We want a build-it-yourself kit for kids of eight and up, sold through science shops and schools: a small toy digger on wheels that runs on sunlight alone and has an arm worked by water. The point is that they see a motor, gears and hydraulics all doing something at once. So the arm has to go through its digging motion by itself while the toy rolls, with nobody pumping. No battery. Keep the electrics to 1.5 V and 0.25 W. In full sun on a table it should roll at 50 mm/s or better, and the arm should swing at least 30 degrees with 2 g in the claw. Kids will grab the arm while it runs, so the water side has to stand 3 bar. The solar panel should turn by hand anywhere from level to upright and stay there.

It has to stand on a shop shelf: no more than 120 mm wide, and no more than 160 mm high with the panel level. Keep it under 160 g. A child must be able to put it together with fingers and simple hand tools, without glue, and take it apart again, because the same pieces will go into other models we add later. EN 71 applies, and assume they touch every piece, including the insides.

We plan on 100,000 kits a year. I'd like the contents to cost us no more than about 8 euros, without the box. How it's made and who makes it is up to you.

The designer's answer:

**What a quarter of a watt has to do**

The motor must roll the toy and lift the arm at the same time. I take a coreless motor of 8 x 12 mm that draws 150 mA at 1.5 V, or 0.225 W, and gives 0.23 mN m at 6,600 rpm. A 56 x 44 mm panel receives about 2.5 W in full sun. At 12 per cent that would be 0.3 W, or 200 mA, and a heavy load could draw more than the brief's 0.25 W. So I take a panel of 150 mA: 1.5 x 0.15 = 0.225 W leaves a tenth for scatter, but the motor has its rated current only in full sun.

A 38 mm wheel at 30 rpm rolls at π x 38 x 0.5 = 60 mm/s. The reduction is therefore about 220 to 1.

There are two load cases. One is normal running with 2 g in the claw. The other is a child holding the arm, which I take as 3 bar in the cylinders.

**One motor for wheels and arm**

A second motor for the arm would split the same 0.25 W and need a reducer of its own. One motor fed straight from the panel needs no board or switch, which also serves the 8 euros.

A worm would save stages. At 30 per cent efficiency, the output is 0.23 x 219 x 0.30 = 15 mN m. I estimate the crank's need at 20, so the worm loses.

Instead, an 8-tooth pinion drives a 32-tooth crown gear, and three 10 to 38 spur stages follow: 4 x 3.8³ = 219. At 55 per cent this gives just over 27 mN m. The spur stages go back and forth between two shafts only 12 mm apart. The crown stage lets the motor lie lengthwise, with its leads toward the rear wall.

The output is a 2 mm hexagon shaft with a toothed crank disc at each end. Disc and wheel gear both have 22 teeth, so the arm digs once per wheel turn. Their axes are 28.4 mm apart, and a 12-tooth idler bridges them. A second pair of idlers, in front of the discs, runs empty until a later model needs it.

**From a turning crank to moving water**

A bar between the two crank pins could push a piston directly, but it would sweep through the gearbox. So each crank drives a short link, and two rockers carry the motion up to one master cylinder on the centre line.

The throw is 4 mm. The rocker has 15.2 mm to the link and 30.5 mm to the piston rod, and swings 32 degrees. The piston then moves 14.6 mm.

I estimate 1.7 N at the master rod for arm, payload, seals and water. At the crank that is about 1.7 x 30.5/15.2 x 4 = 14 mN m. Wheel friction at 160 g adds about 1.57 N x 0.3 x 3.8 mm = 2 mN m. With the dry pins I allow 20, against 27 available.

**Cylinders a child can fill**

Both bores are 7.6 mm, so the slave moves as far as the master. The area is 45 mm², so 1.7 N is only 0.4 bar. At 3 bar the 1.2 mm wall carries 0.3 x 7.6/2.4 = 1 MPa, which is little for polycarbonate. Clear barrels also show the water.

Seal drag matters more than strength here. Each piston has an oiled NBR cup whose thin lip is 0.4 mm larger than the bore.

There is no valve or reservoir, so the end stops measure the fill. The child draws the master out to its collar, pushes the slave home and joins the tube. The crank's stroke then ends about 1.2 mm short of both slave stops.

**The arm**

The slave pushes and pulls the boom lever 19.5 mm behind its pivot. A stroke of 14.6 mm gives 2 x asin(7.3/19.5) = 44 degrees. A longer tail would ask less force but swing less and stand higher. As it is, the tail could stand upright and still be only 139 mm above the table.

A bent link from a second fixed pivot makes a four-bar with boom and claw, so the claw curls as the boom moves and needs no cylinder of its own.

**Pieces that come apart again**

Links are 5 mm thick with 4.2 mm holes, many at a pitch of 7.5 mm. Rims of 1.1 mm round open pockets keep them light. Spare holes and pegs serve later models.

Three kinds of acetal pin, 23 in all, hold most of the mast, arm and claw together. Hexagon ends grip by three corners that crush in the hole. Split ends snap through and turn with 0.2 mm of play. Only two tapping screws are needed, for the gearbox.

**Processes at 100,000 a year**

Links cut from sheet would need separate pegs, bosses and spacers. Injection moulding puts these into one piece, and this volume pays for the moulds. Structure, rods, wheels and outer gears are ABS; pins, bushes, front axle and fine gears are acetal; barrels are PC.

Moulding asks for draft, pockets open to one side, and windows under the barbs of the split pegs. The barrels need side cores for bore and nozzle.

The cups are compression moulded. Both shafts are cut from stock in unleaded C45, because children handle them. Foam pads are die-cut. Motor, panel, terminals, screws and tube are bought.

**Leads and tube**

Two 1 mm leads are pinched in a 0.8 mm gap at the gearbox's rear wall, so a tug doesn't reach the motor. They rise in an open loop that lets the panel tilt, and end in eyelets held between the coils of spring terminals. The 4 x 2.5 mm PVC tube runs over the gearbox between the towers and pushes onto a barbed nozzle at each end.

**Building order and service**

Shafts, gears and motor go into the left gearbox half, and the right half closes them in. Idlers, discs, links and rockers follow from outside. The cylinders are filled and joined before they go in. The claw is built first, then joined to the far mast with boom and bent link. Slave, front axle and near mast come next. The master clips in from above, and wheels and solar module finish the toy. To refill the water, the child unclips the master and pulls off the tube.

**Check against the brief**

- Supply: 0.225 W at the motor's rating, within the 0.25 W. The 1.5 V is met only at that rating: under light load a panel rises above its rated voltage. To keep to 1.5 V there too, the toy needs a panel whose open-circuit voltage is no higher, and its speed and torque must then be worked out again. The panel gives 0.225 W in full sun, so a heavy load can't draw the 0.3 W that a panel of 200 mA would allow; the draw is to be tested.
- Speed: 60 mm/s at rated motor speed; to be tested in sun.
- Arm swing: 44 degrees by geometry. Pin play may take it to about 35; to be tested.
- Payload of 2 g: to be tested; 27 mN m against an estimated 20.
- 3 bar: the barrel walls hold it, with 1 MPa against a yield of about 60; cups, tube joints and the open clips at both ends of the master are to be tested.
- Panel: met for range, 15 degrees down to 168 up, where level to upright asks 0 to 90. Its hold relies on one tight plug: 35 N of friction at 2.1 mm would give about 70 mN m, and the module's 21 g ask about 5; to be tested.
- Width: met, 104 mm over the front wheels' pegs, of 120 allowed.
- Height: met, under 139 mm at any arm position with the panel level, against 160.
- Mass: estimated at 120 to 140 g; to be weighed.
- Assembly by a child: to be tested. Most pins need about 35 N. Gripping over their full length, a rear wheel and the tray's tight plug might need 120 N, which is a lot at eight. So the wheel's two plugs grip over 1.0 of 3.6 mm and the tray's over 1.1 of 3.8 mm: 120 x 1.0/3.6 = 33 N and 120 x 1.1/3.8 = 35 N. The hold of wheels and panel at that fit is to be tested.
- No glue: met. Adhesive pads under the solar panel would miss it, so the two pads are plain, soft 2 mm foam: tray and trims leave it 3.7 - 2.5 = 1.2 mm, so it clamps the panel. Ribs in the tray, 0.8 mm high, keep the loose pads in place, and two taller ones stop the panel from sliding back. Whether the trims stay down on it is to be tested.
- Taking apart: to be tested. The loose pins and the split pegs moulded on gearbox, discs and links all have ramped barbs that pull out; with square ones, the prongs would have to be pinched together first. Whether the split pegs stay on in play is to be tested.
- EN 71: to be tested, on the inner pieces too.
- 8 euros: not costed; mouldings, moulds and bought parts have to be priced before release. One motor, no electronics, moulded bearings and few kinds of pin serve it.

Some weak spots stay open. The child lines up the two crank pins by eye, because the hexagon has no key; shaft and discs need one. Air in the water shortens the stroke, so the filling steps must include a way to bleed it. Panel supports, fork plates, fingers and tooth tip each sit on plugs with one axis, so a firm hand can turn them; each needs a second plug or a stop. In the last degree of downward tilt the master rod nudges the tray, which must be stopped short of it. The fingers stay roughly 15 mm above the table, so the claw takes its load from a heap or from a hand; whether that is digging enough is still to be asked of the buyer.

design.py (build123d, millimetres) builds the pieces and their assembly, and ends with product, the parts list, where each made piece names the folder of its shop programs. Its other words: bodies: what moves as one, the first standing still; joins: how the copies of a body hold; joints: a tree, each at 0 in the pose drawn; stops: copies that meet at the end of a range; loops: pins that close a linkage; couples: gears, screws, belts and cables; rolls: how it runs on the floor; cables: drawn only; order: each copy with the way it comes from, and how far; show: about six seconds of the product at work; along: threaded on before the wire is fixed; yearly: how many are made in a year; spec: the ratings, loads, sizes and flows of such a product; drives: what moves each axis; tools: tool points with their payload. Part 1 of 3:

FILE: design.py
import math
from itertools import combinations

from build123d import *


# Solar and hydraulic toy excavator. Flat pieces are drawn in XY and leave their moulds along Z.
# Places on the machine are (X rearward, Z up) from the rear axle, in the gearbox's own frame.

# ---- The kit's system of links, holes and pins
DRAFT = 1
THICK, WIDE, PITCH = 5, 7.2, 7.5
RIM, FLOOR, RIB, EDGE, BOSS, LEAST_CELL = 1.1, 1.4, 1, 0.3, 7, 2.5
CORNER = 0.5  # radius in the pockets of wheel and boom lever: half their rib or wall
HOLE, SEAT, SEAT_DEPTH = 4.2, 5.2, 1.2
PLAY, LEAD = 0.2, 0.3
CRUSH, TIGHT = 0.2, 0.04  # interference of a plug's corners, and of a seat that is keyed or shut in as well
PLUG_TIGHT, GUIDE_CLEAR = 0.15, 0.05  # three corners of a plug are blunted to this interference, and three stand back from the hole
WHEEL_GRIP, TILT_GRIP = 1.4, 2.5  # these plugs crush only so far from their roots, 1.0 and 1.1 mm of it in the hole, so that a child can push them in
JOURNAL = HOLE - PLAY
PIN_END, PIN_COLLAR = 4.7, 5
BARB, BARB_WIDE, BARB_LONG, SPLIT = 4.6, 2.2, 1.1, 1.6
CATCH, SLIT_ROOT = (BARB - HOLE) / 2, 0.5  # a prong bends by its catch: under 2% of strain in ABS, under 3% in acetal
RAMP = PLAY / 2 + 0.05  # a barb's ramp begins this far under its catch
PIN_SLIT = 5.5  # it runs on into the collar
MARK, MARK_AT = 1.2, SEAT / 2 + 0.1  # a nick in a seat's rim marks the hole to use
WINDOW_OUT, WINDOW_WIDE, SHUT_OFF = 2.7, 2.3, 3  # room for the steel under a barb
LONG_SPAN = THICK + 2 * PLAY
STUB, STUB_LONG = 1.6, 2.4
LAND, LEAST_DRAFT = 2, 0.6  # sockets grip on a straight land and are drafted beyond it

# ---- Chassis
WHEEL_R, REAR_X = 19, 33
MAST_AT = (-73.2, 8)
FOOT_DROP = 17.7
FRONT_AXLE = (MAST_AT[0] + PITCH, MAST_AT[1] - FOOT_DROP)
TILT = math.degrees(math.atan2(-FRONT_AXLE[1], -FRONT_AXLE[0]))

# ---- Gearbox halves (z: outward from the seam)
BOX_SIDE, BOX_ROOF, BOX_WALL = 13.5, 11.7, 1.4
LEDGE, TOWER_SIDE, EAR_IN = 10, 16.5, 9.2
BOX_TOP, BOX_REAR, BOX_FRONT, SHELF, BELLY = 27, 8.3, -68, 18.6, -6.2
BOX_OUTLINE = [(BOX_FRONT, SHELF), (BOX_FRONT, 1, 4), (-62.5, BELLY, 4), (-31, BELLY, 6), (-24, -11.8, 14), (-5, -12.6, 20),
               (BOX_REAR, -4, 5), (BOX_REAR, BOX_TOP, 3), (-46, BOX_TOP), (-57.3, SHELF)]
KEY_BACK, KEY_LOW, KEY_HIGH = MAST_AT[0] + PITCH + WIDE / 2 + 0.1, MAST_AT[1] - WIDE / 2 - 0.1, MAST_AT[1] + WIDE / 2 + 0.1
FRONT_LEDGE = [(-72, KEY_LOW), (KEY_BACK, KEY_LOW), (KEY_BACK, KEY_HIGH), (-55.3, KEY_HIGH), (-55.3, 19.4), (-72, 19.4)]
CHIN_LEDGE = [(-72, 1.6), (-72, -9), (-55, -9), (-55, -0.6), (-62, 1.6)]
REAR_LEDGE = [(0.9, 12), (12, 12), (12, 30), (0.9, 30)]
TOWER_TIP, TOWER_TIP_R, TOWER_PEG = (4.4, 48), 3.9, (-4.2, 41.3)
# The tower's foot clears the wheel gear's teeth by 0.8
TOWER_OUTLINE = [(0.6, 11.7), (0.6, 37, 4), (7.3, 45.4), (2, 51), (-9, 44.3, 4), (-14, 28), (-12.5, 22), (-12.5, 13, 2), (-8, 10.6, 2)]
TOWER_WEB = [(-8, 44.6), (-21.3, 32.5, 2), (-21.3, 25), (-8, 25)]
FRONT_EAR = [(-57.3, 19.6), (-57.3, 27.3, 3), (-44, 27.3), (-44, 24), (-52, 19.6)]
EAR_HOLE, SIDE_HOLES = (-53.1, 23.6), [(-51, 0), (-8, -6.2)]
UPPER_BOSS, LOWER_BOSS, BOSS_SIDE = (-14.6, 25.7), (-25.7, -3.8), 20.3
LEDGE_PEGS, LEDGE_PEG_END = [(-65.5, 15.5), (-58.4, 15.5), (-59, -3.6), (4.4, 23)], 12.6
MAST_PEG = (MAST_AT[0] + PITCH, MAST_AT[1])
PEG_CORE, TOWER_JOURNAL = 1.8, 2.8
STUB_AXLE, STUB_AXLE_END = 7.6, 17.5  # a hollow stub round the rear wheel's pin takes the wheel's bending
SCREWS, SCREW_PILOT, SCREW_CLEAR, SCREW_WELL, SCREW_SEAT = [(-51.5, 8), (-7.8, 19.6)], 1.8, 2.4, 4.8, 1.6
SCREW_LONG = 9.5  # ISO 7049 ST2.2
DOWELS, DOWEL, DOWEL_LONG, DOWEL_WEB = [(-38, -1.2), (-64.7, 2.9)], 2, 2.5, (-65.3, 1)
LEAD_D, LEAD_GAP, LEAD_NOTCH, LEAD_NOTCH_Z = 1, 0.8, 4.6, 8  # a tongue pinches the leads in their notch
BLOCK_LONG, BLOCK_HIGH, BLOCK_PEG, BLOCK_PEG_LONG, BLOCK_OFFSET = 8.6, 6, 3, 3, 2.4
CHEEK_IN, CHEEK_OUT = WIDE / 2 + 0.1, 7.4
NOSE_PEG, BELLY_PEG = (-73.2, 15.5), (-48, -7.4)
TAIL_PEGS, TAIL_FRONT, TAIL_END, TAIL_HOLES = [(-1.8, 18), (3.6, 18)], -4, 25, (14, 21.4)

# ---- Reducer: crown stage and three spur stages, 219 to 1
FINE, PINION_TEETH, CROWN_TEETH, SMALL_TEETH, LARGE_TEETH, SHIFT = 0.5, 8, 32, 10, 38, 0.3
CRANK_AT, LAY_ANGLE = (-25.7, 12.1), -55
HEX, HEX_LONG, HEX_TIP, LAY_SHAFT, LAY_HALF, GEAR_BORE = 2, 38, 1.7, 2.3, 11.4, 2.45
FACE, STAGE, FINE_BACKLASH = 1.6, 3.8, 0.08
STACK_END = 4.6
GATE_AT, GATE_DIMPLE, GATE_SUNK = (5, 0), 2.6, 0.4  # the gate's vestige lies in a dimple in the web, clear of teeth and thrust faces
MOTOR_Y, MOTOR_D, MOTOR_LONG, MOTOR_SHAFT, MOTOR_SHAFT_LONG, MOTOR_FRONT = 3.6, 8, 12, 1, 5.3, 11.6
PINION_LONG, PINION_HUB = 4.8, 1.2
CROWN_IN, CROWN_OUT, CROWN_WEB = 7.5, 9, 1.4
BUSH, BUSH_FLANGE, BUSH_FLANGE_THICK = 4.8, 8, 1

# ---- Outer gears, crank and rockers
COARSE, IDLER_TEETH, DISC_TEETH, COARSE_BACKLASH = 0.9, 12, 22, 0.25
IDLER_WELL, IDLER_WELL_DEPTH, IDLER_FLANGE, IDLER_THICK = 13.6, 0.7, 1, 5.3
FRONT_IDLER_ANGLE = 184
DISC_R, DISC_IN, DISC_OUT, TEETH_IN, GEAR_RING, DISC_HUB = 11.5, 18.6, 20, 14.4, 7.3, 5
DISC_FLOAT = 0.3  # left between hub and gearbox when the shaft's end stands on the floor of the disc's bore
THROW, CRANK_ANGLE = 4, 230
CRANK_LINK, LINK_THICK, LINK_THIN, LINK_STEP = 19.2, 5.5, 2.5, 14.6
ROCKER_AT, ROCKER_ARM, ROCKER_REACH = (-42, 23.6), 15.2, 30.5
ROCKER_IN, ROCKER_SIDE, ROCKER_WEB, ROCKER_ARM_OUT, ROCKER_BOSS_IN = 13.7, 20.3, 17, 27.5, 9.5
ROCKER_ARM_IN, ROCKER_EYE_OUT = DISC_OUT + LINK_THIN + 2 * PLAY, ROCKER_ARM_OUT + 0.8
ROCKER_PLATE = [(-3.7, -3.7, 3.6), (3.2, -3.7, 3.2), (6.6, 6, 12), (6.6, 23), (3.6, 27), (-3.7, 27)]
ROCKER_GUSSET = [(-2, 20), (6, 11), (10.5, 11), (10.5, 14), (6.4, 24), (3.6, 27.5), (3.6, 33, 1), (-3.6, 33, 1), (-8, 31), (-8, 27), (-3.4, 22)]
ROCKER_BRIDGE = [(5.6, ROCKER_IN), (11, ROCKER_IN), (11.2, ROCKER_ARM_IN), (13, ROCKER_ARM_IN), (13, ROCKER_ARM_OUT), (11.6, ROCKER_ARM_OUT), (5.6, ROCKER_SIDE - 1)]
ROCKER_HAND = [(11.5, -3.7, 3.6), (18.9, -3.7, 3.6), (18.9, 11.3, 2.5), (11.5, 11.3)]
ROCKER_BOSS = (-8.3, 30)
ROCKER_BRACE = [(5.6, 11), (10.5, 11), (5.6, 19.4)]
ROCKER_FIN, ROCKER_FIN_ANGLE = [(3, ROCKER_BOSS_IN + 0.4), (3, ROCKER_IN), (9, ROCKER_IN)], -52  # from the boss's axis
NECK, CLIP_GRIP, CLIP_ARM, CLIP_SLOT, CLIP_ROOT = 3.2, 0.3, 1.45, 1, 26

# ---- Wheels
TREAD, SHOULDER, TYRE_WALL, WHEEL_WALL, WHEEL_FACE = 9, 2.5, 1.9, 1.1, 1.2
GROOVES, GROOVE_WIDE, GROOVE_DEEP, GROOVE_FROM = 48, 1.2, 0.7, 1.3
HUB_R, HUB_TOP, HUB_CHAMFER, HUB_MOAT, MOAT_DEEP, HUB_BOSS = 11.5, 15.3, 1.2, 1.1, 1.6, 6.2
HUB_PEG_AT, HUB_PEG, HUB_PEG_LONG, PEG_DIMPLE = (6.2, 6), 3.7, 4.2, 1.2
SPIDER, SPIDER_HIGH, SPIDER_HALF, SPIDER_PEG, SPIDER_PEG_LONG, SPIDER_RIB = 6.5, 6.5, 7.2, 3.4, 4, 1.2
WHEEL_GEAR_R, WHEEL_GEAR_OUT, WHEEL_GEAR_DISC = 11, 21, 2
FRONT_WHEEL_Y, AXLE_BODY = 41.6, 5.6
AXLE_HALF = FRONT_WHEEL_Y - HUB_TOP + HUB_BOSS - 3 * PLAY  # room for the gate's vestige
REAR_WHEEL_ANGLE, FAR_FRONT_WHEEL_ANGLE = 55, -80

# ---- Cylinders (x: along the bore from the foot's pivot)
BORE, BARREL, BORE_FLOOR, BARREL_END = 7.6, 10, 4.5, 38
FLANGE, FLANGE_LONG, KEY, KEY_X = 11.2, 1.4, 1.6, 35.4
TUBE, TUBE_BORE, TUBE_GRIP = 4, 2.5, 5  # soft PVC tube, 4 x 2.5 x 150
NOZZLE, NOZZLE_END, PASSAGE, NOZZLE_BORE = 3.5, -11, 1.4, 1.2
NOZZLE_TIP, NOZZLE_BARB, NOZZLE_SHANK, NOZZLE_CONE = TUBE_BORE - 0.1, TUBE_BORE + 0.9, TUBE_BORE + 0.7, 1.5  # for the 2.5 mm bore of the tube
FOOT_HALF, SLAVE_OFFSET, FOOT_PEG_LONG = LEDGE - PLAY, 3.3, 9.5
FOOT_GRIP, FOOT_MOUTH = 0.15, 170  # the master's stiff clips open downward, in line with the rockers' forks
COLLAR, COLLAR_FROM, COLLAR_TO = 13.6, 33.2, 39.6
COLLAR_MID = (COLLAR_FROM + COLLAR_TO) / 2
LOOP_THICK, LOOP_POST, LUG_WIDE, LUG_OUT, LUG_HIGH = 1.15, 1.5, 2.6, 0.4, 4
LOOP_LONG, SNAP_ROOM = 5.4, 0.25  # room between lug and loop once the halves are shut, against 0.2 of scatter at worst
ROD, PISTON, PISTON_FLANGE, BUTTON, BUTTON_NECK = 4, 7.35, 1.2, 4.4, 3.2
CAP_BODY, CAP_LONG, CAP_FACE, BUTTON_LONG, BUTTON_CONE = 7.1, 4.2, 1.4, 1.5, 0.9
# A cup seal of NBR 50 Shore A. Its free lip presses on the bore with 1.7 N, drags 0.2 to 0.4 N oiled, and holds 0.7 bar of suction
CAP_LIP, CAP_BOSS, LIP_THICK, LIP_TIP, LIP_CREST, LIP_LAND, LIP_ROOT = BORE + 0.4, 4.8, 0.8, 0.2, 0.6, 0.25, 1.4
MASTER_ROD, SLAVE_ROD = 45.5, 41.5
MASTER_GUIDE, SLAVE_GUIDE = 12.6, 15.4  # from the cap's face to the flange that stops on the collar
CROSS_BAR, KNOB, KNOB_END = 4.4, 5.2, 19.8
HEAD_HALF, HEAD_WIDE, HEAD_FROM, HEAD_TO, FORK_FROM, FORK_GAP, FORK_BAR = 4, 8.2, -4.5, 11, 4.2, 4.6, 2.4
HEAD_SIDE = [(HEAD_FROM, ROD / 2 + 0.6), (-2.8, 3.6), (1.5, 3.7), (3, HEAD_WIDE / 2), (HEAD_TO, HEAD_WIDE / 2)]

# ---- Mast (from its upper foot pin)
MAST_SIDE = LEDGE + THICK
MAST_TOP = [(-23.5, 51), (-16, 51), (-23.5, 43.5), (-16, 43.5)]
SLAVE_HOLE = (-8.5, 32)
MAST_HOLES = [(0, 0), (0, -PITCH), (0, 11.7), (0, 19), SLAVE_HOLE, *MAST_TOP]
MAST_OUTLINE = [(-3.7, -11.2, 3.6), (3.7, -11.2, 3.6), (3.7, -3.6), (11.1, -3.6, 1), (11.1, 3.6, 1), (3.7, 3.6), (3.7, 12.5), (7.2, 18.5, 1),
                (5.8, 22.8, 1), (0.3, 25), (-12.2, 43), (-12.2, 54.7, 3), (-24, 54.7, 2), (-27.7, 51.5, 2), (-27.7, 41, 1), (-3.7, 4.2)]
MAST_SLOT = [(-22.9, 38.8), (-18.9, 38.8), (-4.7, 17), (-4.7, 10.9)]
MAST_GROOVE, MAST_GROOVE_WIDE = [(-24.2, 38.2), (-3.5, 6.5)], 1  # between the front rim and the slot's
MAST_WEBS, MAST_WEB_WIDE = [[MAST_TOP[2], (-23.8, 39.6)], [MAST_HOLES[2], (-3.6, 11.7)], [SLAVE_HOLE, (-11.6, 30)]], 4  # they join three bosses to the slot's rim
TIE_Z, TIE_X, TIE_CRANK = 47.3, -12.2, 3
TIE_STEPS = [(-60, 0), (-8.6, 0), (-4.8, TIE_CRANK), (4.8, TIE_CRANK), (8.6, 0), (60, 0)]

# ---- Arm
DOG_HOLES, DOG_OFFSET, DOG_FAR_HOLES = (-17.8, -10.3, 0), 11.4, (16.6, 24.1)
DOG_KNEES = (1.2, 11)
DOG_NOTCH, DOG_NOTCH_AT = 2, (-5, WIDE / 2 - 0.3)
SHORT_LINK = 14
LEVER_LONG, LEVER_ANGLE, LEVER_TAIL, LEVER_END, LEVER_SIDE = 45, -125.5, 19.5, 27, 10.4
LEVER_HOLES = (20.6, 28, 37.6)
LEVER_CRANK = (-19, -15, 5.6)  # it begins beyond the sweep of the bent link's knee, with the slave home
LEVER_RELIEF = [(-14, THICK), (-13.6, THICK - 0.6), (-5.4, THICK - 0.6), (-5, THICK)]  # the rims stand back where the knee passes
BENT_KNEE, BENT_LONG, BENT_ANGLE, BENT_HOLES, BENT_BOSS = 23.8, 44.5, 59, (9.4, 21.8, 35.6), 2.5
BENT_SLOT, BENT_PEG = (-4.8, -15.8), (-17.5, 7.6)
LEVER_Y = MAST_SIDE - PLAY
BENT_Y = LEVER_Y - 2 * THICK - PLAY
CLAW_Y = BENT_Y - PLAY - THICK / 2

# ---- Claw (from the jaw's corner pin)
JAW_X, JAW_BOSS, JAW_BOSS_HIGH, JAW_PIN, JAW_TIP, JAW_ARM = 11.6, 14.7, 15, 25, 32.5, 23
JAW_OUTLINE = [(-3.7, -26.7, 3.6), (3.7, -26.7, 3.6), (3.7, -5.6), (5.7, -3.7), (36.2, -3.7, 3.6), (36.2, 3, 3), (25, 5.2), (15.2, 9, 3), (7.3, 9.2, 3), (-3.7, 2.4, 3)]
JAW_CRANK, JAW_STUD = (-14, -6.5, -1.5 * THICK), (15, 6.8)
SPACER_TAB_LONG = 7
TOOTH_ANGLE, TOOTH_REACH, TOOTH_PITCH, TOOTH_GROOVE = -55, 6, 5.2, 1.2
FORK_ANGLE, FORK_DROP, FORK_FOOT = -75, 9.8, 8.3
FINGER_OUTLINE = [(-4.8, 2), (-2.6, 3.5), (1.6, 3.5), (4.8, -0.4), (10.2, -5.4), (14.9, -7.8), (26.6, -8.6, 1.5), (30.7, -4), (33.1, -5),
                  (28.8, -11.3, 2.5), (15.4, -11.1), (7.1, -10.6), (-2.4, -5)]
FINGER_CELLS = [[(1.9, -6.2), (5.2, -2.4), (8.7, -5.6), (6.8, -9.2)], [(8, -9.5), (9.7, -6.4), (14.2, -8.7), (14.4, -10.1)]]
FINGER_TIP, FINGER_STUB_ANGLE, FINGER_STUB, FINGER_LAND = 3, 203, 8.8, 3.6

# ---- Solar module (from its tilt axis; z up)
SUPPORT_ANGLE, SUPPORT_HOLES, SUPPORT_BOSS = 49, (0, 9.7, 18, 32.7), 8
SUPPORT_ARM = (14.7, 22.3)
SUPPORT_OUTLINE = [(-3.7, -3.7, 3.6), (12, -3.7), (17.5, -8.8, 3), (27.5, -9.2, 3), (36.4, -2, 3), (36.4, 26, 3.6), (29, 26, 3.6), (29, 5.6), (27, 3.7), (-3.7, 3.7, 3.6)]
TRAY_FRONT, TRAY_REAR, TRAY_HALF, TRAY_WALL = -55.6, 11, 25.3, 1.4
SUPPORT_CRANK = (4.6, 11, TRAY_HALF + PLAY - TOWER_SIDE)
TRAY_UNDER, TRAY_FLOOR, TRAY_TOP = -2.2, -1, 2.7
TRAY_CORNER = (TRAY_FLOOR - TRAY_UNDER) / 2  # radius where walls and cheeks meet the floor
TRAY_CHEEK = [(-55, TRAY_UNDER), (-52, -4.6), (-42.8, -4.7), (-36.7, -9.4), (-24, -9.6, 40), (-3.5, -4), (TRAY_REAR, TRAY_UNDER), (TRAY_REAR, TRAY_TOP), (-26.2, TRAY_TOP), (-33, TRAY_UNDER)]
TRAY_PEGS, LUG_X, LUG_Z, LUG_HALF = (0, -9.5), -10, -8.4, 9.5
TRAY_NOTCH = (-47.8, -45.1, 0.5)
TRAY_HOLES = [(-27, 0), (-48, -15), (-48, -3.3), (-48, 3.3), (-48, 15)]
TRIM_OUTLINE = [(-54.3, TRAY_TOP), (-54.2, 3.7), (-44.8, 8.7, 4), (-28.4, 9.5, 30), (5.5, 7.4, 6), (TRAY_REAR, 5.3), (TRAY_REAR, TRAY_TOP)]
TRIM_SKIRT = [(-54.3, TRAY_TOP), (-26.5, TRAY_TOP), (-33.1, -2), (-50.4, -2), (-54.3, 0.3)]
TRIM_IN, TRIM_BACK, TRIM_GAP, TONGUE_X, TONGUE_LONG, TRIM_PEG, TRIM_PEG_AT = 20.6, 2, 2, -46, 3.2, 2.4, (6, 5.4)
PANEL_LONG, PANEL_WIDE, PANEL_THICK, PANEL_FRONT, RESIN_EDGE = 56, 44, 2.5, -53.8, 0.4
PAD_LONG, PAD_WIDE, PAD_THICK, PAD_AT, PAD_CORNER = 32, 11, TRAY_TOP - TRAY_FLOOR - PANEL_THICK, (-24, 16), 1  # cut from soft 2 mm foam, drawn as panel and trims squeeze it
SPRING_D, SPRING_LONG, SPRING_WIRE, SPRING_Y, SPRING_Z = 3.6, 6.4, 0.4, 13, 1.9
SPRING_X = PANEL_FRONT + PANEL_LONG + SPRING_D / 2
EYELET_LONG = 15


# ---- Geometry of the linkage
def polar(start, length, angle):
    return start[0] + length * math.cos(math.radians(angle)), start[1] + length * math.sin(math.radians(angle))


def carried(origin, angle, point):
    """Where a point of a link lies when the link's origin and angle are given."""
    return polar(polar(origin, point[0], angle), point[1], angle + 90)


def heading(a, b):
    return math.degrees(math.atan2(b[1] - a[1], b[0] - a[0]))


def meet(a, reach_a, b, reach_b):
    """The pin that joins two links from a and b, left of the line from a to b."""
    span = math.dist(a, b)
    return polar(a, reach_a, heading(a, b) + math.degrees(math.acos((span**2 + reach_a**2 - reach_b**2) / (2 * span * reach_a))))


def meshed(at, teeth, mate_at, mate_teeth, mate_angle, near=0):
    """The angle, close to near, at which a gear's gaps take its mate's teeth."""
    line = heading(mate_at, at)
    angle = line + 180 - (180 - (line - mate_angle) * mate_teeth) / teeth
    return angle + round((near - angle) * teeth / 360) * 360 / teeth


LAY_AT = polar(CRANK_AT, FINE * (SMALL_TEETH + LARGE_TEETH) / 2, LAY_ANGLE)
IDLER_SPAN = COARSE * (IDLER_TEETH + DISC_TEETH) / 2
FRONT_IDLER, REAR_IDLER = polar(CRANK_AT, IDLER_SPAN, FRONT_IDLER_ANGLE), meet((0, 0), IDLER_SPAN, CRANK_AT, IDLER_SPAN)
REAR_PRONGS = heading(LAY_AT, REAR_IDLER) + 90  # their windows pass beside the round shaft's socket
CRANK_PIN = polar(CRANK_AT, THROW, CRANK_ANGLE)
LINK_PIN = meet(ROCKER_AT, ROCKER_ARM, CRANK_PIN, CRANK_LINK)
ROCKER_ANGLE = heading(ROCKER_AT, LINK_PIN)
MASTER_EYE = carried(ROCKER_AT, ROCKER_ANGLE, (0, ROCKER_REACH))
MASTER_ANGLE = heading(TOWER_TIP, MASTER_EYE)
BRACKET_AT = carried(MAST_AT, 0, (MAST_TOP[0][0] + DOG_HOLES[1], MAST_TOP[0][1]))
LEVER_AT = carried(BRACKET_AT, 180, (DOG_FAR_HOLES[1], -DOG_OFFSET))
BENT_AT = carried(MAST_AT, 0, (MAST_TOP[2][0] - SHORT_LINK, MAST_TOP[2][1]))
CLAW_AT, SLAVE_EYE = polar(LEVER_AT, LEVER_LONG, LEVER_ANGLE), polar(LEVER_AT, -LEVER_TAIL, LEVER_ANGLE)
BENT_END = polar((BENT_KNEE, 0), BENT_LONG, BENT_ANGLE)
CLAW_TOP = meet(CLAW_AT, -DOG_HOLES[0], BENT_AT, math.hypot(*BENT_END))
BENT_TURN = heading(BENT_AT, CLAW_TOP) - heading((0, 0), BENT_END)
CLAW_ANGLE = heading(CLAW_TOP, CLAW_AT)
JAW_AT = carried(CLAW_AT, CLAW_ANGLE, (JAW_X, -DOG_OFFSET))
FORK_AT = carried(JAW_AT, CLAW_ANGLE, (0, -JAW_ARM))
SLAVE_AT = carried(MAST_AT, 0, SLAVE_HOLE)
SLAVE_ANGLE = heading(SLAVE_AT, SLAVE_EYE) - math.degrees(math.asin(SLAVE_OFFSET / math.dist(SLAVE_AT, SLAVE_EYE)))
SLAVE_FOOT = carried(SLAVE_AT, SLAVE_ANGLE, (0, SLAVE_OFFSET))
MASTER_FACE, SLAVE_FACE = math.dist(TOWER_TIP, MASTER_EYE) - MASTER_ROD, math.dist(SLAVE_FOOT, SLAVE_EYE) - SLAVE_ROD
PANEL_AT = carried(TOWER_PEG, SUPPORT_ANGLE, (SUPPORT_HOLES[3], SUPPORT_ARM[1]))
MOTOR_X = LAY_AT[0] + MOTOR_FRONT
CROWN_PITCH_Y = MOTOR_Y + FINE * (PINION_TEETH / 2 + SHIFT)
CROWN_ROOT_Y = CROWN_PITCH_Y + 1.25 * FINE
CROWN_BACK_Y = CROWN_ROOT_Y + CROWN_WEB
GREEN_Y = (STACK_END, STACK_END - STAGE)
SLOPE = math.tan(math.radians(LEAST_DRAFT))
UP = (Align.CENTER, Align.CENTER, Align.MIN)


# ---- Features that many pieces share
def shape(corners):
    """A polygon; a corner with a third number is rounded by that radius."""
    with BuildSketch() as sketch:
        Polygon(*[corner[:2] for corner in corners], align=None)
        for x, y, radius in (corner for corner in corners if len(corner) == 3):
            fillet(sketch.vertices().sort_by_distance((x, y, 0))[0], radius)
    return sketch.sketch


def rectangle(x0, x1, y0, y1):
    return shape([(x0, y0), (x1, y0), (x1, y1), (x0, y1)])


def discs(points, diameter):
    with BuildSketch() as sketch:
        with Locations(*points):
            Circle(diameter / 2)
    return sketch.sketch


def bar(points, width=WIDE):
    """A round-ended strip through the points."""
    with BuildSketch() as sketch:
        for a, b in zip(points, points[1:]):
            with Locations(((a[0] + b[0]) / 2, (a[1] + b[1]) / 2)):
                SlotCenterToCenter(math.dist(a, b), width, rotation=heading(a, b))
    return sketch.sketch


def inset(outline, amount):
    with BuildSketch() as sketch:
        add(outline)
        offset(amount=-amount, kind=Kind.INTERSECTION)
    return sketch.sketch


def drafted(sketch, start, end, angle=DRAFT):
    """The sketch extruded from z = start to z = end, narrowing by the draft as it goes."""
    base = Plane((0, 0, start), z_dir=(0, 0, end - start))
    solids = []
    for face in sketch.faces():
        prism = Solid.extrude(face.moved(Pos(0, 0, start)), (0, 0, end - start))
        sides = [side for side in prism.faces() if side.bounding_box().size.Z > abs(end - start) / 2]
        solids.append(prism.draft(sides, base, angle) if angle else prism)
    return Part(solids)


def lens(sketch, half):
    """The sketch extruded both ways from the parting at z = 0, with draft."""
    with BuildPart() as part:
        add(drafted(sketch, 0, half))
        add(drafted(sketch, 0, -half))
    return part.part


def turned(profile, axis=Axis.Z):
    """A solid of revolution from (along the axis, radius) corners."""
    with BuildPart() as part:
        with BuildSketch(Plane.ZX if axis == Axis.Z else Plane.XY):
            add(shape(profile))
        revolve(axis=axis)
    return part.part


def side_profile(corners, plane, half):
    """An outline in an upright plane, extruded to both sides."""
    with BuildPart() as part:
        with BuildSketch(plane):
            add(shape(corners))
        extrude(amount=half, both=True)
    return part.part


def bores(points, diameter, start, end):
    add(drafted(discs(points, diameter), start, end, 0), mode=Mode.SUBTRACT)


def sockets(points, diameter, mouth, floor, land=0):
    """Deep holes, drafted toward the floor; those that grip have a lead-in and a straight land at the mouth."""
    inward, radius = math.copysign(1, floor - mouth), diameter / 2
    entry = [(mouth, radius + 0.15), (mouth + inward * LEAD, radius), (mouth + inward * land, radius)] if land else [(mouth, radius)]
    with Locations(*points):
        add(turned([(mouth, 0), *entry, (floor, radius - (abs(floor - mouth) - land) * SLOPE), (floor, 0)]), mode=Mode.SUBTRACT)


def pin_holes(points, base=0, thick=THICK, under=True, over=True):
    """Pin holes: a straight land, and toward each face either a seat for the pin's collar or barb or a slight flare."""
    top = base + thick
    land = (max(base + SEAT_DEPTH, top - THICK + SEAT_DEPTH), top - SEAT_DEPTH)
    ends = []
    for seated, start, face in ((under, land[0], base), (over, land[1], top)):
        radius = (SEAT if seated else HOLE) / 2
        flare = radius + abs(face - start) * math.tan(math.radians(DRAFT if seated else 0.7))
        ends.append([(start, HOLE / 2), *[(start, radius)] * seated, (face, flare), (face, 0)])
    with Locations(*points):
        add(turned(ends[0][::-1] + ends[1]), mode=Mode.SUBTRACT)


def peg(length, diameter):
    """A straight peg along z with a lead-in at its tip."""
    return turned([(0, 0), (0, diameter / 2), (length - LEAD, diameter / 2), (length, diameter / 2 - LEAD), (length, 0)])


def post(length, diameter):
    """A drafted peg in the mould's line of draw."""
    tip = diameter / 2 - (length - LEAD) * SLOPE
    return turned([(0, 0), (0, diameter / 2), (length - LEAD, tip), (length, tip - LEAD), (length, 0)])


def slit(tip, depth):
    """The gap between two prongs: drafted, and rounded at its root."""
    root = SPLIT / 2 - depth * SLOPE
    return side_profile([(-SPLIT / 2, tip), (-root, tip - depth, SLIT_ROOT), (root, tip - depth, SLIT_ROOT), (SPLIT / 2, tip)], Plane.XZ, BARB)


def barbed_peg(length, stem=post):
    """A journal along z with two barbs, toward +x and -x. The barbs have the hole's own curve;
    their backs are ramped at 45 degrees, as the joint is pulled apart for the kit's next build."""
    catch, crest, foot = length - BARB_LONG, HOLE / 2, JOURNAL / 2 - CATCH - 0.05
    back = [(catch - RAMP, foot), (catch + CATCH, crest)]
    with BuildPart() as part:
        with Locations((-CATCH, 0), (CATCH, 0)):
            add(turned([(back[0][0], 0), *back, (back[-1][0] + 0.1, crest), (length, foot), (length, 0)]))
        Box(2 * BARB, BARB_WIDE, length, align=UP, mode=Mode.INTERSECT)
        add(stem(length, JOURNAL))
    return part.part


def split_peg(length):
    """A barbed journal that is moulded on a piece, slit down to its root."""
    with BuildPart() as part:
        add(barbed_peg(length))
        add(slit(length, length - 0.1), mode=Mode.SUBTRACT)
    return part.part


def barb_windows(at, start, tip, angle=0):
    """The two openings under a split peg's barbs, from z = start up to the feet of their ramps."""
    foot = tip - BARB_LONG - RAMP
    with BuildPart() as windows:
        with Locations(Pos(*at) * Rot(0, 0, angle)):
            add(drafted(rectangle(-WINDOW_OUT, WINDOW_OUT, -WINDOW_WIDE / 2, WINDOW_WIDE / 2), foot, start, -SHUT_OFF))
        add(drafted(discs([at], JOURNAL - 0.15), foot, start, LEAST_DRAFT), mode=Mode.SUBTRACT)
    return windows.part


def rounded(pocket, mouth, radius=CORNER):
    """The room of a pocket that opens at z = mouth, with a radius in every corner of its walls and floor."""
    corners = []
    for edge in pocket.edges():
        middle = edge @ 0.5
        normals = [face.normal_at(middle) for face in pocket.faces() if edge in face.edges()]
        if abs(middle.Z - mouth) > 0.01 and normals[0].get_angle(normals[-1]) > 10:
            corners.append(edge)
    return pocket.fillet(radius, corners)


def crank_line(crank, level):
    """A cranked link's face seen from its edge: (along, z). crank: (from, to, rise); the end away from the origin is the raised one."""
    start, end, rise = crank
    low, high = (level + rise, level) if end < 0 else (level, level + rise)
    return [(-120, low), (start, low), (end, high), (120, high)]


def ribbed(outline, bosses, ribs=(), crank=None, plane=Plane.XZ, solid=None, corner=0):
    """A link: flat at z = 0, with a rim, hole bosses and ribs round pockets that open at z = THICK. corner: the radius in the pockets."""
    rise, angle = (crank[2], 0.6) if crank else (0, DRAFT)
    top, bottom = THICK + max(rise, 0), min(rise, 0)
    with BuildPart() as cells:
        add(drafted(inset(outline, RIM), top, bottom + FLOOR, angle))
        for at in bosses:
            add(drafted(discs([at], BOSS), top, bottom, -angle), mode=Mode.SUBTRACT)
        for line in ribs:
            add(drafted(bar(line, RIB), top, bottom, -angle), mode=Mode.SUBTRACT)
        for pair in combinations(bosses, 2):
            if math.dist(*pair) < BOSS + 1.5:
                add(drafted(bar(pair, 2.4 + 4 * corner), top, bottom, -angle), mode=Mode.SUBTRACT)
        if solid:
            add(drafted(solid, top, bottom, -angle), mode=Mode.SUBTRACT)
        if crank:
            add(side_profile(crank_line(crank, FLOOR) + crank_line(crank, 30)[::-1], plane, 100), mode=Mode.INTERSECT)
    pockets = [rounded(cell, top, corner) if corner else cell for cell in cells.solids() if cell.volume > LEAST_CELL * cell.bounding_box().size.Z]
    with BuildPart() as link:
        add(drafted(outline, top, bottom, angle))
        if crank:
            add(side_profile(crank_line(crank, 0) + crank_line(crank, THICK)[::-1], plane, 100), mode=Mode.INTERSECT)
        else:
            fillet(link.edges().group_by(Axis.Z)[0], EDGE)
        add(pockets, mode=Mode.SUBTRACT)
    return link.part


def gate_stub(at, angle):
    """What the side cutters leave of the gate, on the ribbed face's edge."""
    return drafted(bar([at, polar(at, STUB_LONG - STUB / 2, angle)], STUB), THICK, THICK - STUB)


def mirrored(piece, plane=Plane.XY):
    with BuildPart() as part:
        add(piece)
        mirror(about=plane, mode=Mode.REPLACE)
    return part.part


def gear_outline(module, teeth, backlash, shift=0, addendum=1):
    """20 degree involute teeth, the first on +x; each flank is an arc through three points of its involute."""
    pitch, pressure = module * teeth / 2, math.radians(20)
    base, tip, root = pitch * math.cos(pressure), pitch + module * (addendum + shift), pitch - module * (1.25 - shift)
    half = (module * (math.pi / 2 + 2 * shift * math.tan(pressure)) - backlash / 2) / (2 * pitch) + math.tan(pressure) - pressure
    foot = max(base, root)

    def point(radius, tooth, side):
        roll = math.acos(base / max(radius, base))
        return polar((0, 0), radius, 360 * tooth / teeth + side * math.degrees(half - math.tan(roll) + roll))

    edges = []
    for k in range(teeth):
        for side in (-1, 1):
            edges.append(Edge.make_three_point_arc(*(point(r, k, side) for r in (foot, (foot + tip) / 2, tip))))
            if foot > root:
                edges.append(Edge.make_line(point(root, k, side), point(foot, k, side)))
        edges += [Edge.make_line(point(tip, k, -1), point(tip, k, 1)), Edge.make_line(point(root, k, 1), point(root, k + 1, -1))]
    with BuildSketch() as sketch:
        add(Face(Wire(edges)))
    return sketch.sketch


def hexagon(across_flats):
    with BuildSketch() as sketch:
        RegularPolygon(across_flats / 2, 6, major_radius=False)
    return sketch.sketch


def hex_peg(length, hole=HOLE, draft=0, core=0, core_depth=0, turns=False, grip=0):
    """The kit's plug along z, pushed in by thumb: a hexagon with three blunted corners that crush in a round hole, as a knurl does, and three that only guide.
    It may be cored from its tip. One that turns in its hole is tighter and has broader lands, against wear.
    With a grip, it crushes only that far from its root and has a journal's play beyond."""
    tight, corners = (CRUSH, 1.5 * CRUSH) if turns else (PLUG_TIGHT, CRUSH)
    with BuildSketch() as section:
        RegularPolygon((hole + corners) / 2, 6)
        RegularPolygon(hole / 2 - GUIDE_CLEAR, 3, major_radius=False, mode=Mode.INTERSECT)
    with BuildPart() as plug:
        add(peg(length, hole - PLAY if grip else hole + tight))
        if grip:
            add(peg(grip, hole + tight))
        add(drafted(section.sketch, 0, length, draft), mode=Mode.INTERSECT)
        if core:
            sockets([(0, 0)], core, length, length - core_depth)
    return plug.part


def hex_bore(across_flats, mouth, end, lead=0):
    add(drafted(hexagon(across_flats), mouth, end, 0), mode=Mode.SUBTRACT)
    if lead:
        add(turned([(mouth, 0), (mouth, across_flats / 2 + lead), (mouth + math.copysign(2 * lead, end - mouth), across_flats / 2 - 0.1), (mouth + math.copysign(2 * lead, end - mouth), 0)]), mode=Mode.SUBTRACT)


def hole_mark(at, angle, face, floor):
    add(drafted(discs([polar(at, MARK_AT, angle)], MARK), face, floor), mode=Mode.SUBTRACT)


# ---- Pins (along x; x = 0 is the face of the piece that holds the hexagon end)
def make_fixed_pin():
    with BuildPart() as pin:
        add(hex_peg(PIN_END), rotation=(0, 90, 0))
        add(hex_peg(PIN_END), rotation=(0, -90, 0))
        Cylinder(PIN_COLLAR / 2, 2 * SEAT_DEPTH, rotation=(0, 90, 0))
    return pin.part


def pivot_pin(span):
    with BuildPart() as pin:
        add(hex_peg(PIN_END), rotation=(0, -90, 0))
        with Locations(Pos(span + SEAT_DEPTH - PLAY / 2, 0, 0)):
            Cylinder(PIN_COLLAR / 2, span + 2 * SEAT_DEPTH - PLAY / 2, rotation=(0, -90, 0), align=UP)
        with Locations(Plane((span, 0, 0), x_dir=(0, 1, 0), z_dir=(1, 0, 0))):
            add(barbed_peg(THICK, peg))
            add(slit(THICK, PIN_SLIT), mode=Mode.SUBTRACT)
    return pin.part


def make_pivot_pin():
    return pivot_pin(PLAY)


def make_long_pin():
    with BuildPart() as pin:
        add(pivot_pin(LONG_SPAN))
        add(drafted(bar([(0.9, 0), (LONG_SPAN + THICK - PIN_SLIT - 2.1, 0)], 1.8), -THICK, THICK, 0), mode=Mode.SUBTRACT)  # cored
    return pin.part


# ---- Gearbox
def gearbox_windows():
    tip = BOX_SIDE - IDLER_WELL_DEPTH + PLAY + IDLER_THICK
    return [barb_windows(FRONT_IDLER, BOX_ROOF, tip), barb_windows(REAR_IDLER, BOX_ROOF, tip, REAR_PRONGS), barb_windows(ROCKER_AT, BOX_ROOF, ROCKER_SIDE)]


def gearbox_half(shaft_boss):
    """What both halves share, open at z = 0. shaft_boss: where the round shaft's socket begins."""
    outline, ledges = shape(BOX_OUTLINE), [shape(ledge) for ledge in (FRONT_LEDGE, CHIN_LEDGE, REAR_LEDGE)]
    with BuildSketch() as tower:
        add(shape(TOWER_OUTLINE))
        add(discs([TOWER_TIP], 2 * TOWER_TIP_R))
    with BuildSketch() as tower_cells:
        add(inset(shape(TOWER_OUTLINE), BOX_WALL))
        add(discs([TOWER_TIP], 2 * TOWER_TIP_R + 0.4), mode=Mode.SUBTRACT)
        add(discs([UPPER_BOSS], WIDE + 0.4), mode=Mode.SUBTRACT)
        add(rectangle(-20, 10, 0, BOX_TOP + 0.2), mode=Mode.SUBTRACT)
    with BuildPart() as room:
        add(drafted(inset(outline, BOX_WALL + 0.2), 0, BOX_ROOF))
        for ledge in ledges:
            add(drafted(inset(ledge, -BOX_WALL), BOX_SIDE, LEDGE - BOX_WALL), mode=Mode.SUBTRACT)
        add(drafted(rectangle(BOX_FRONT, KEY_BACK + BOX_WALL, CHIN_LEDGE[0][1], KEY_LOW), BOX_SIDE, LEDGE - BOX_WALL), mode=Mode.SUBTRACT)  # the rib under the mast's key is solid
        add(drafted(rectangle(-11, -1.2, 13.6, BOX_TOP - 2.2), BOX_ROOF, TOWER_SIDE - BOX_WALL))
    with BuildPart() as half:
        add(drafted(outline, 0, BOX_SIDE))
        for ledge in ledges:
            add(drafted(ledge, LEDGE, BOX_SIDE + 1, -DRAFT), mode=Mode.SUBTRACT)
        # Tower and front ear stand out over the seam; the wall under them is drafted the other way.
        add(drafted(rectangle(-21.8, 1.1, BOX_TOP - 0.5, 40), 0, LEDGE), mode=Mode.SUBTRACT)
        add(drafted(shape([(-57.6, 17.9), (-45.8, 26.5), (-43.5, 26.5), (-43.5, 30), (-57.6, 30)]), 0, EAR_IN), mode=Mode.SUBTRACT)
        add(drafted(tower.sketch, LEDGE, TOWER_SIDE))
        add(drafted(shape(TOWER_WEB), LEDGE, BOX_SIDE - 0.5))
        add(drafted(shape(FRONT_EAR), EAR_IN, BOX_SIDE))
        add(drafted(discs([UPPER_BOSS], WIDE), LEDGE, BOSS_SIDE))
        add(drafted(discs([LOWER_BOSS], WIDE), BOX_ROOF, DISC_IN))
        add(room.part, mode=Mode.SUBTRACT)
        add(drafted(tower_cells.sketch, LEDGE, TOWER_SIDE - BOX_WALL), mode=Mode.SUBTRACT)
        # Cheeks for the nose and belly blocks, sockets and way out for the tail bar
        add(drafted(rectangle(NOSE_PEG[0], BOX_FRONT + 0.2, NOSE_PEG[1] - 3, SHELF + 1), 0, CHEEK_IN), mode=Mode.SUBTRACT)
        add(drafted(rectangle(NOSE_PEG[0] - 4.4, BOX_FRONT + 1, NOSE_PEG[1] - 2.8, NOSE_PEG[1] + 2.8), CHEEK_IN, CHEEK_OUT))
        add(drafted(shape([(-57, BELLY + 1), (-53, -10.2), (-45, -10.2), (-41, BELLY + 1)]), CHEEK_IN, CHEEK_OUT))
        add(drafted(rectangle(BELLY_PEG[0] - 7, BELLY_PEG[0] + 2.3, -12, -3), 0, CHEEK_IN), mode=Mode.SUBTRACT)
        add(drafted(bar([SCREWS[1], TAIL_PEGS[0], (BOX_REAR, TAIL_PEGS[1][1])], BLOCK_PEG + 2.4), TOWER_SIDE - 1, CHEEK_IN).intersect(room.part))
        add(drafted(rectangle(5, 12, TAIL_PEGS[0][1] - 2.7, TAIL_PEGS[0][1] + 2.7), 0, CHEEK_IN), mode=Mode.SUBTRACT)
        bores([NOSE_PEG, BELLY_PEG], BLOCK_PEG, CHEEK_IN, CHEEK_OUT)
        sockets(TAIL_PEGS[:1], BLOCK_PEG, CHEEK_IN, TOWER_SIDE - 2, LAND)
        sockets(TAIL_PEGS[1:], BLOCK_PEG, CHEEK_IN, LEDGE - BOX_WALL, LAND)
        # A web joins the front dowel's boss to the wall
        add(drafted(bar([DOWELS[1], DOWEL_WEB], DOWEL + 1), LEDGE - BOX_WALL + 0.5, 0))
        # Bearings of the two shafts, and the stub axle with the rear wheel's pin
        with Locations((0, 0, BOX_SIDE)):
            add(post(STUB_AXLE_END - BOX_SIDE, STUB_AXLE))
        add(drafted(discs([LAY_AT], LAY_SHAFT + 2.3), BOX_ROOF, shaft_boss))
        sockets([LAY_AT], LAY_SHAFT + 0.14, shaft_boss, LAY_HALF + PLAY)
        bores([CRANK_AT], BUSH + PLAY, BOX_ROOF, BOX_SIDE)
        pin_holes([(0, 0)], BOX_ROOF, STUB_AXLE_END - BOX_ROOF, under=False)
        # Holes and pegs for the kit's other builds
        bores(SIDE_HOLES, HOLE, BOX_ROOF, BOX_SIDE)
        sockets([EAR_HOLE], HOLE, BOX_SIDE, EAR_IN)
        sockets([UPPER_BOSS], HOLE, BOSS_SIDE, BOX_SIDE)
        sockets([LOWER_BOSS], HOLE, DISC_IN, BOX_SIDE - 0.5)
        sockets([TOWER_TIP], HOLE, TOWER_SIDE, LEDGE + BOX_WALL)
        with Locations(*[(*at, LEDGE) for at in LEDGE_PEGS]):
            add(peg(LEDGE_PEG_END - LEDGE, JOURNAL))
        # Pegs for mast, panel support and master cylinder
        with Locations((*MAST_PEG, LEDGE)):
            add(hex_peg(THICK - PLAY, HOLE, LEAST_DRAFT, PEG_CORE, 4))
        with Locations((*TOWER_PEG, TOWER_SIDE)):
            add(hex_peg(THICK, HOLE, LEAST_DRAFT))
        sockets([TOWER_PEG], PEG_CORE, TOWER_SIDE - BOX_WALL - 1, TOWER_SIDE + THICK - BOX_WALL)
        with Locations((*TOWER_TIP, LEDGE)):
            add(post(TOWER_JOURNAL, JOURNAL), rotation=(180, 0, 0))
        # Split pegs for the idlers and the rocker
        well = BOX_SIDE - IDLER_WELL_DEPTH
        add(drafted(discs([FRONT_IDLER, REAR_IDLER], IDLER_WELL), well, TOWER_SIDE, -DRAFT), mode=Mode.SUBTRACT)
        for at, angle in ((FRONT_IDLER, 0), (REAR_IDLER, REAR_PRONGS)):
            with Locations(Pos(*at, well) * Rot(0, 0, angle)):
                add(split_peg(PLAY + IDLER_THICK))
        with Locations((*ROCKER_AT, BOX_SIDE)):
            add(split_peg(ROCKER_SIDE - BOX_SIDE))
        add(gearbox_windows(), mode=Mode.SUBTRACT)
    return half.part


def motor_cradle(root, rim):
    """Two saddles with a crush flat each and the motor's end stops, standing on the side wall at z = root and reaching to z = rim. z is -y."""
    x0, x1, y = MOTOR_X, MOTOR_X + MOTOR_LONG, LAY_AT[1]
    stop, seam = (y - 3.6, y - 2.2), 0 if root > 0 else rim
    with BuildSketch() as ribs:
        for x in (x0 + 1.6, x1 - 0.8):
            add(rectangle(x - 0.75, x + 0.75, y - 5.6, y + 5.6))
        for side in (-1, 1):
            add(rectangle(x0 - 1.3, x0 + 1.6, y + side * 3, y + side * 5.6))
        add(rectangle(x1 - 0.8, x1 + 1.3, *stop))  # the leads rise on the other side
    with BuildPart() as seat:
        with Locations((x0 + MOTOR_LONG / 2, y, -MOTOR_Y)):
            Cylinder(MOTOR_D / 2, MOTOR_LONG + PLAY, rotation=(0, 90, 0))
            Box(2 * MOTOR_LONG, 2 * MOTOR_D, MOTOR_D - CRUSH, mode=Mode.INTERSECT)
    with BuildPart() as cradle:
        add(drafted(ribs.sketch, root, rim, LEAST_DRAFT))
        add(drafted(rectangle(x1, BOX_REAR - BOX_WALL / 2, *stop), root, seam, LEAST_DRAFT))  # within its own half, the rear stop runs on into the wall
        add(seat.part, mode=Mode.SUBTRACT)
    return cradle.part


def make_gearbox_left():
    with BuildPart() as half:
        add(gearbox_half(STACK_END + 0.5))
        add(motor_cradle(BOX_ROOF, -MOTOR_Y))
        add(drafted(discs(SCREWS, 5), TOWER_SIDE - 1, 0).intersect(drafted(rectangle(-70, -20, 0, 30), 0, BOX_ROOF, 0) + drafted(rectangle(-20, 0, 0, 30), 0, TOWER_SIDE - 1, 0)))
        add(drafted(rectangle(BOX_REAR - BOX_WALL - 0.15, BOX_REAR - 0.05, LEAD_NOTCH_Z + PLAY, LEAD_NOTCH_Z + LEAD_NOTCH - PLAY), 0, LEAD_GAP / 2 - MOTOR_Y))
        sockets(SCREWS, SCREW_PILOT, 0, SCREW_LONG, LAND)
        for at, roof in zip(DOWELS, (BOX_ROOF, LEDGE - BOX_WALL + 0.5)):
            add(drafted(discs([at], DOWEL + 2), roof, 0))
            with Locations(at):
                add(peg(DOWEL_LONG, DOWEL - 0.1), rotation=(180, 0, 0))
    return half.part

def make_gearbox_right():
    with BuildPart() as half:
        add(gearbox_half(CROWN_BACK_Y + PLAY / 2))
        for at, side in zip(SCREWS, (BOX_SIDE, TOWER_SIDE)):
            add(drafted(discs([at], SCREW_WELL + 2.4), side - 1, 0))
            add(drafted(discs([at], SCREW_WELL + 0.2), side, SCREW_SEAT, LEAST_DRAFT), mode=Mode.SUBTRACT)
        bores(SCREWS, SCREW_CLEAR, 0, SCREW_SEAT)
        for at, roof in zip(DOWELS, (BOX_ROOF, LEDGE - BOX_WALL + 0.5)):
            add(drafted(discs([at], DOWEL + 2.4), roof, 0))
        sockets(DOWELS, DOWEL, 0, 6)
        add(drafted(rectangle(5.5, 12, LEAD_NOTCH_Z, LEAD_NOTCH_Z + LEAD_NOTCH), 0, MOTOR_Y + LEAD_GAP / 2), mode=Mode.SUBTRACT)
        mirror(about=Plane.XY, mode=Mode.REPLACE)
        add(motor_cradle(-BOX_ROOF, -MOTOR_Y))
    return half.part


def make_socket_block():
    with BuildPart() as block:
        add(lens(rectangle(-BLOCK_OFFSET - BLOCK_LONG / 2, BLOCK_LONG / 2 - BLOCK_OFFSET, -WIDE / 2, WIDE / 2), BLOCK_HIGH / 2))
        for turn in (90, -90):
            add(hex_peg(WIDE / 2 + BLOCK_PEG_LONG, BLOCK_PEG), rotation=(turn, 0, 0))
        bores([(-BLOCK_OFFSET, 0)], HOLE, -BLOCK_HIGH, BLOCK_HIGH)
    return block.part


def make_tail_bar():
    with BuildPart() as tail:
        add(lens(shape([(TAIL_FRONT, -WIDE / 2), (TAIL_END, -WIDE / 2, 3.5), (TAIL_END, WIDE / 2, 3.5), (TAIL_FRONT, WIDE / 2)]), THICK / 2))
        with Locations(*[(x, 0) for x, _ in TAIL_PEGS]):
            for turn in (90, -90):
                add(hex_peg(WIDE / 2 + BLOCK_PEG_LONG, BLOCK_PEG), rotation=(turn, 0, 0))
        pin_holes([(x, 0) for x in TAIL_HOLES], -THICK / 2)
        add(drafted(rectangle(TAIL_FRONT + RIM, TAIL_HOLES[0] - WIDE / 2, RIM - WIDE / 2, WIDE / 2 - RIM), -THICK / 2, THICK / 2 - FLOOR), mode=Mode.SUBTRACT)
    return tail.part


# ---- Reducer
def make_motor():
    with BuildPart() as motor:
        add(turned([(0, MOTOR_SHAFT / 2 + 0.02), (0, MOTOR_D / 2 - LEAD), (-LEAD, MOTOR_D / 2), (-MOTOR_LONG, MOTOR_D / 2), (-MOTOR_LONG, 0), (-8.05, 0), (-8.05, MOTOR_SHAFT / 2 + 0.02)]))
    return motor.part


def make_motor_shaft():
    with BuildPart() as shaft:
        add(drafted(discs([(0, 0)], MOTOR_SHAFT), -8, MOTOR_SHAFT_LONG, 0))
    return shaft.part


def make_pinion():
    with BuildPart() as pinion:
        extrude(gear_outline(FINE, PINION_TEETH, FINE_BACKLASH, SHIFT, 0.7), amount=PINION_LONG)
        Cylinder(FINE * (PINION_TEETH / 2 + 1), PINION_HUB, align=UP)
        add(turned([(PINION_LONG, 1.5), (PINION_LONG, 3), (PINION_LONG - 0.8, 3)]), mode=Mode.SUBTRACT)
        hex_bore(MOTOR_SHAFT - 2 * TIGHT, 0, PINION_LONG)  # six flats crush on the motor's round shaft
    return pinion.part


def small_gear():
    return gear_outline(FINE, SMALL_TEETH, FINE_BACKLASH, SHIFT)


def large_gear():
    return gear_outline(FINE, LARGE_TEETH, FINE_BACKLASH, -SHIFT, 1.1)


def crown_tooth():
    """A face tooth on +x: its flanks lie flatter toward the rim, where the pinion's teeth sweep wider."""
    sections = []
    for radius, root_half, tip_half in ((CROWN_IN, 0.36, 0.14), (CROWN_OUT - 0.05, 0.56, 0.08)):
        corners = [(-root_half, CROWN_WEB), (root_half, CROWN_WEB), (tip_half, CROWN_WEB + 2.3 * FINE), (-tip_half, CROWN_WEB + 2.3 * FINE)]
        sections.append(Wire.make_polygon([(radius, y, z) for y, z in corners]))
    return Solid.make_loft(sections, ruled=True)


def make_crown_gear():
    with BuildPart() as gear:
        Cylinder(CROWN_OUT, CROWN_WEB, align=UP)
        with PolarLocations(0, CROWN_TEETH):
            add(crown_tooth())
        extrude(small_gear(), amount=CROWN_BACK_Y - GREEN_Y[1] - PLAY / 2)
        bores([(0, 0)], GEAR_BORE, 0, CROWN_BACK_Y)
    return gear.part


def make_green_gear():
    with BuildPart() as gear:
        extrude(large_gear(), amount=FACE)
        extrude(small_gear(), amount=FACE + STAGE + PLAY)
        bores([(0, 0)], GEAR_BORE, 0, FACE + STAGE + PLAY)
        bores([GATE_AT], GATE_DIMPLE, 0, GATE_SUNK)
    return gear.part


def make_output_gear():
    """It comes ready on its shaft: the nest of the press stops it STACK_END from the shaft's middle."""
    hub = STAGE - 2 * PLAY + PLAY / 2
    with BuildPart() as gear:
        extrude(large_gear(), amount=FACE)
        Cylinder(2, hub, align=UP)
        hex_bore(HEX - TIGHT, hub, 0, LEAD)
        bores([GATE_AT], GATE_DIMPLE, 0, GATE_SUNK)
    return gear.part


def make_hex_shaft():
    end, tip = HEX_LONG / 2, HEX_TIP / 2
    with BuildPart() as shaft:
        extrude(hexagon(HEX), amount=HEX_LONG / 2, both=True)
        add(turned([(-end, 0), (-end, tip), (2 * LEAD - end, tip + 2 * LEAD), (end - 2 * LEAD, tip + 2 * LEAD), (end, tip), (end, 0)]), mode=Mode.INTERSECT)
    return shaft.part


def make_round_shaft():
    with BuildPart() as shaft:
        Cylinder(LAY_SHAFT / 2, 2 * LAY_HALF)
        chamfer(shaft.edges().filter_by(GeomType.CIRCLE), LEAD)
    return shaft.part


def make_bush():
    """z = 0 is the face of the flange that bears on the gearbox wall."""
    sleeve, journal = STACK_END + PLAY - BOX_ROOF + PLAY / 2, BOX_SIDE - BOX_ROOF
    with BuildPart() as bush:
        add(turned([(sleeve, 0), (sleeve, BUSH / 2 - 0.15), (-BUSH_FLANGE_THICK, BUSH / 2), (-BUSH_FLANGE_THICK, BUSH_FLANGE / 2), (0, BUSH_FLANGE / 2),
                    (0, BUSH / 2), (journal - LEAD, BUSH / 2), (journal, BUSH / 2 - LEAD), (journal, 0)]))
        hex_bore(HEX + 0.05, sleeve, journal)
    return bush.part


# ---- Outer gears, crank, rockers
def make_idler():
    with BuildPart() as idler:
        Cylinder(COARSE * (IDLER_TEETH / 2 + 1) + 0.1, IDLER_FLANGE, align=UP)
        add(drafted(gear_outline(COARSE, IDLER_TEETH, COARSE_BACKLASH), IDLER_FLANGE, IDLER_THICK, LEAST_DRAFT))
        pin_holes([(0, 0)], 0, IDLER_THICK, under=False)
    return idler.part


def ring_gear(back):
    """The 22 teeth under a disc whose inner face is at z = back, cored inside."""
    with BuildPart() as ring:
        add(drafted(gear_outline(COARSE, DISC_TEETH, COARSE_BACKLASH, addendum=0.9), back, TEETH_IN, LEAST_DRAFT))
        add(drafted(discs([(0, 0)], 2 * GEAR_RING), TEETH_IN, back), mode=Mode.SUBTRACT)
    return ring.part


def crank_windows():
    return barb_windows((THROW, 0), DISC_IN, DISC_OUT + PLAY + LINK_THICK, 90)


def make_crank_disc():
    with BuildPart() as disc:
        add(drafted(discs([(0, 0)], 2 * DISC_R), DISC_IN, DISC_OUT))
        add(ring_gear(DISC_IN))
        add(drafted(discs([(0, 0)], DISC_HUB), DISC_IN, BOX_SIDE + DISC_FLOAT))
        with Locations(Pos(THROW, 0, DISC_OUT) * Rot(0, 0, 90)):
            add(split_peg(PLAY + LINK_THICK))
        add(crank_windows(), mode=Mode.SUBTRACT)
        hex_bore(HEX - TIGHT, BOX_SIDE + DISC_FLOAT, HEX_LONG / 2, LEAD)  # blind, with one corner toward the crank pin
    return disc.part


def link_windows():
    return barb_windows((CRANK_LINK, 0), 0, ROCKER_EYE_OUT - DISC_OUT - PLAY, 90)


def make_crank_link():
    outline = shape([(-4.2, -3.6, 3.8), (11, -5.6, 30), (CRANK_LINK + 4.2, -3.9, 3.6), (CRANK_LINK + 4.2, 3.9, 3.6), (11, 5.6, 30), (-4.2, 3.6, 3.8)])
    with BuildSketch() as cell:
        add(shape([(2, -3.1), (LINK_STEP - 2.6, -4), (LINK_STEP - 2.6, 4), (2, 3.1)]))
        Circle(WIDE / 2, mode=Mode.SUBTRACT)
    with BuildPart() as link:
        add(drafted(outline, 0, LINK_THICK))
        add(side_profile([(LINK_STEP - 1.2, LINK_THICK), (LINK_STEP, LINK_THIN), (30, LINK_THIN), (30, LINK_THICK)], Plane.XZ, 10), mode=Mode.SUBTRACT)
        add(drafted(cell.sketch, 0, LINK_THICK - FLOOR), mode=Mode.SUBTRACT)
        pin_holes([(0, 0)], 0, LINK_THICK, under=False)
        with Locations(Pos(CRANK_LINK, 0, LINK_THIN) * Rot(0, 0, 90)):  # the load runs along the slit, where the prongs are stiff
            add(split_peg(ROCKER_EYE_OUT - DISC_OUT - PLAY - LINK_THIN))
        add(link_windows(), mode=Mode.SUBTRACT)
    return link.part


def clip_mouth(journal, reach, grip=CLIP_GRIP):
    """A seat for a journal at the origin, with a narrower throat and a lead-in toward +y."""
    throat = journal / 2 - grip
    with BuildSketch() as mouth:
        Circle((journal + PLAY) / 2)
        add(shape([(-throat, 0), (throat, 0), (throat, reach - 1), (throat + 0.8, reach + 1), (-throat - 0.8, reach + 1), (-throat, reach - 1)]))
    return mouth.sketch
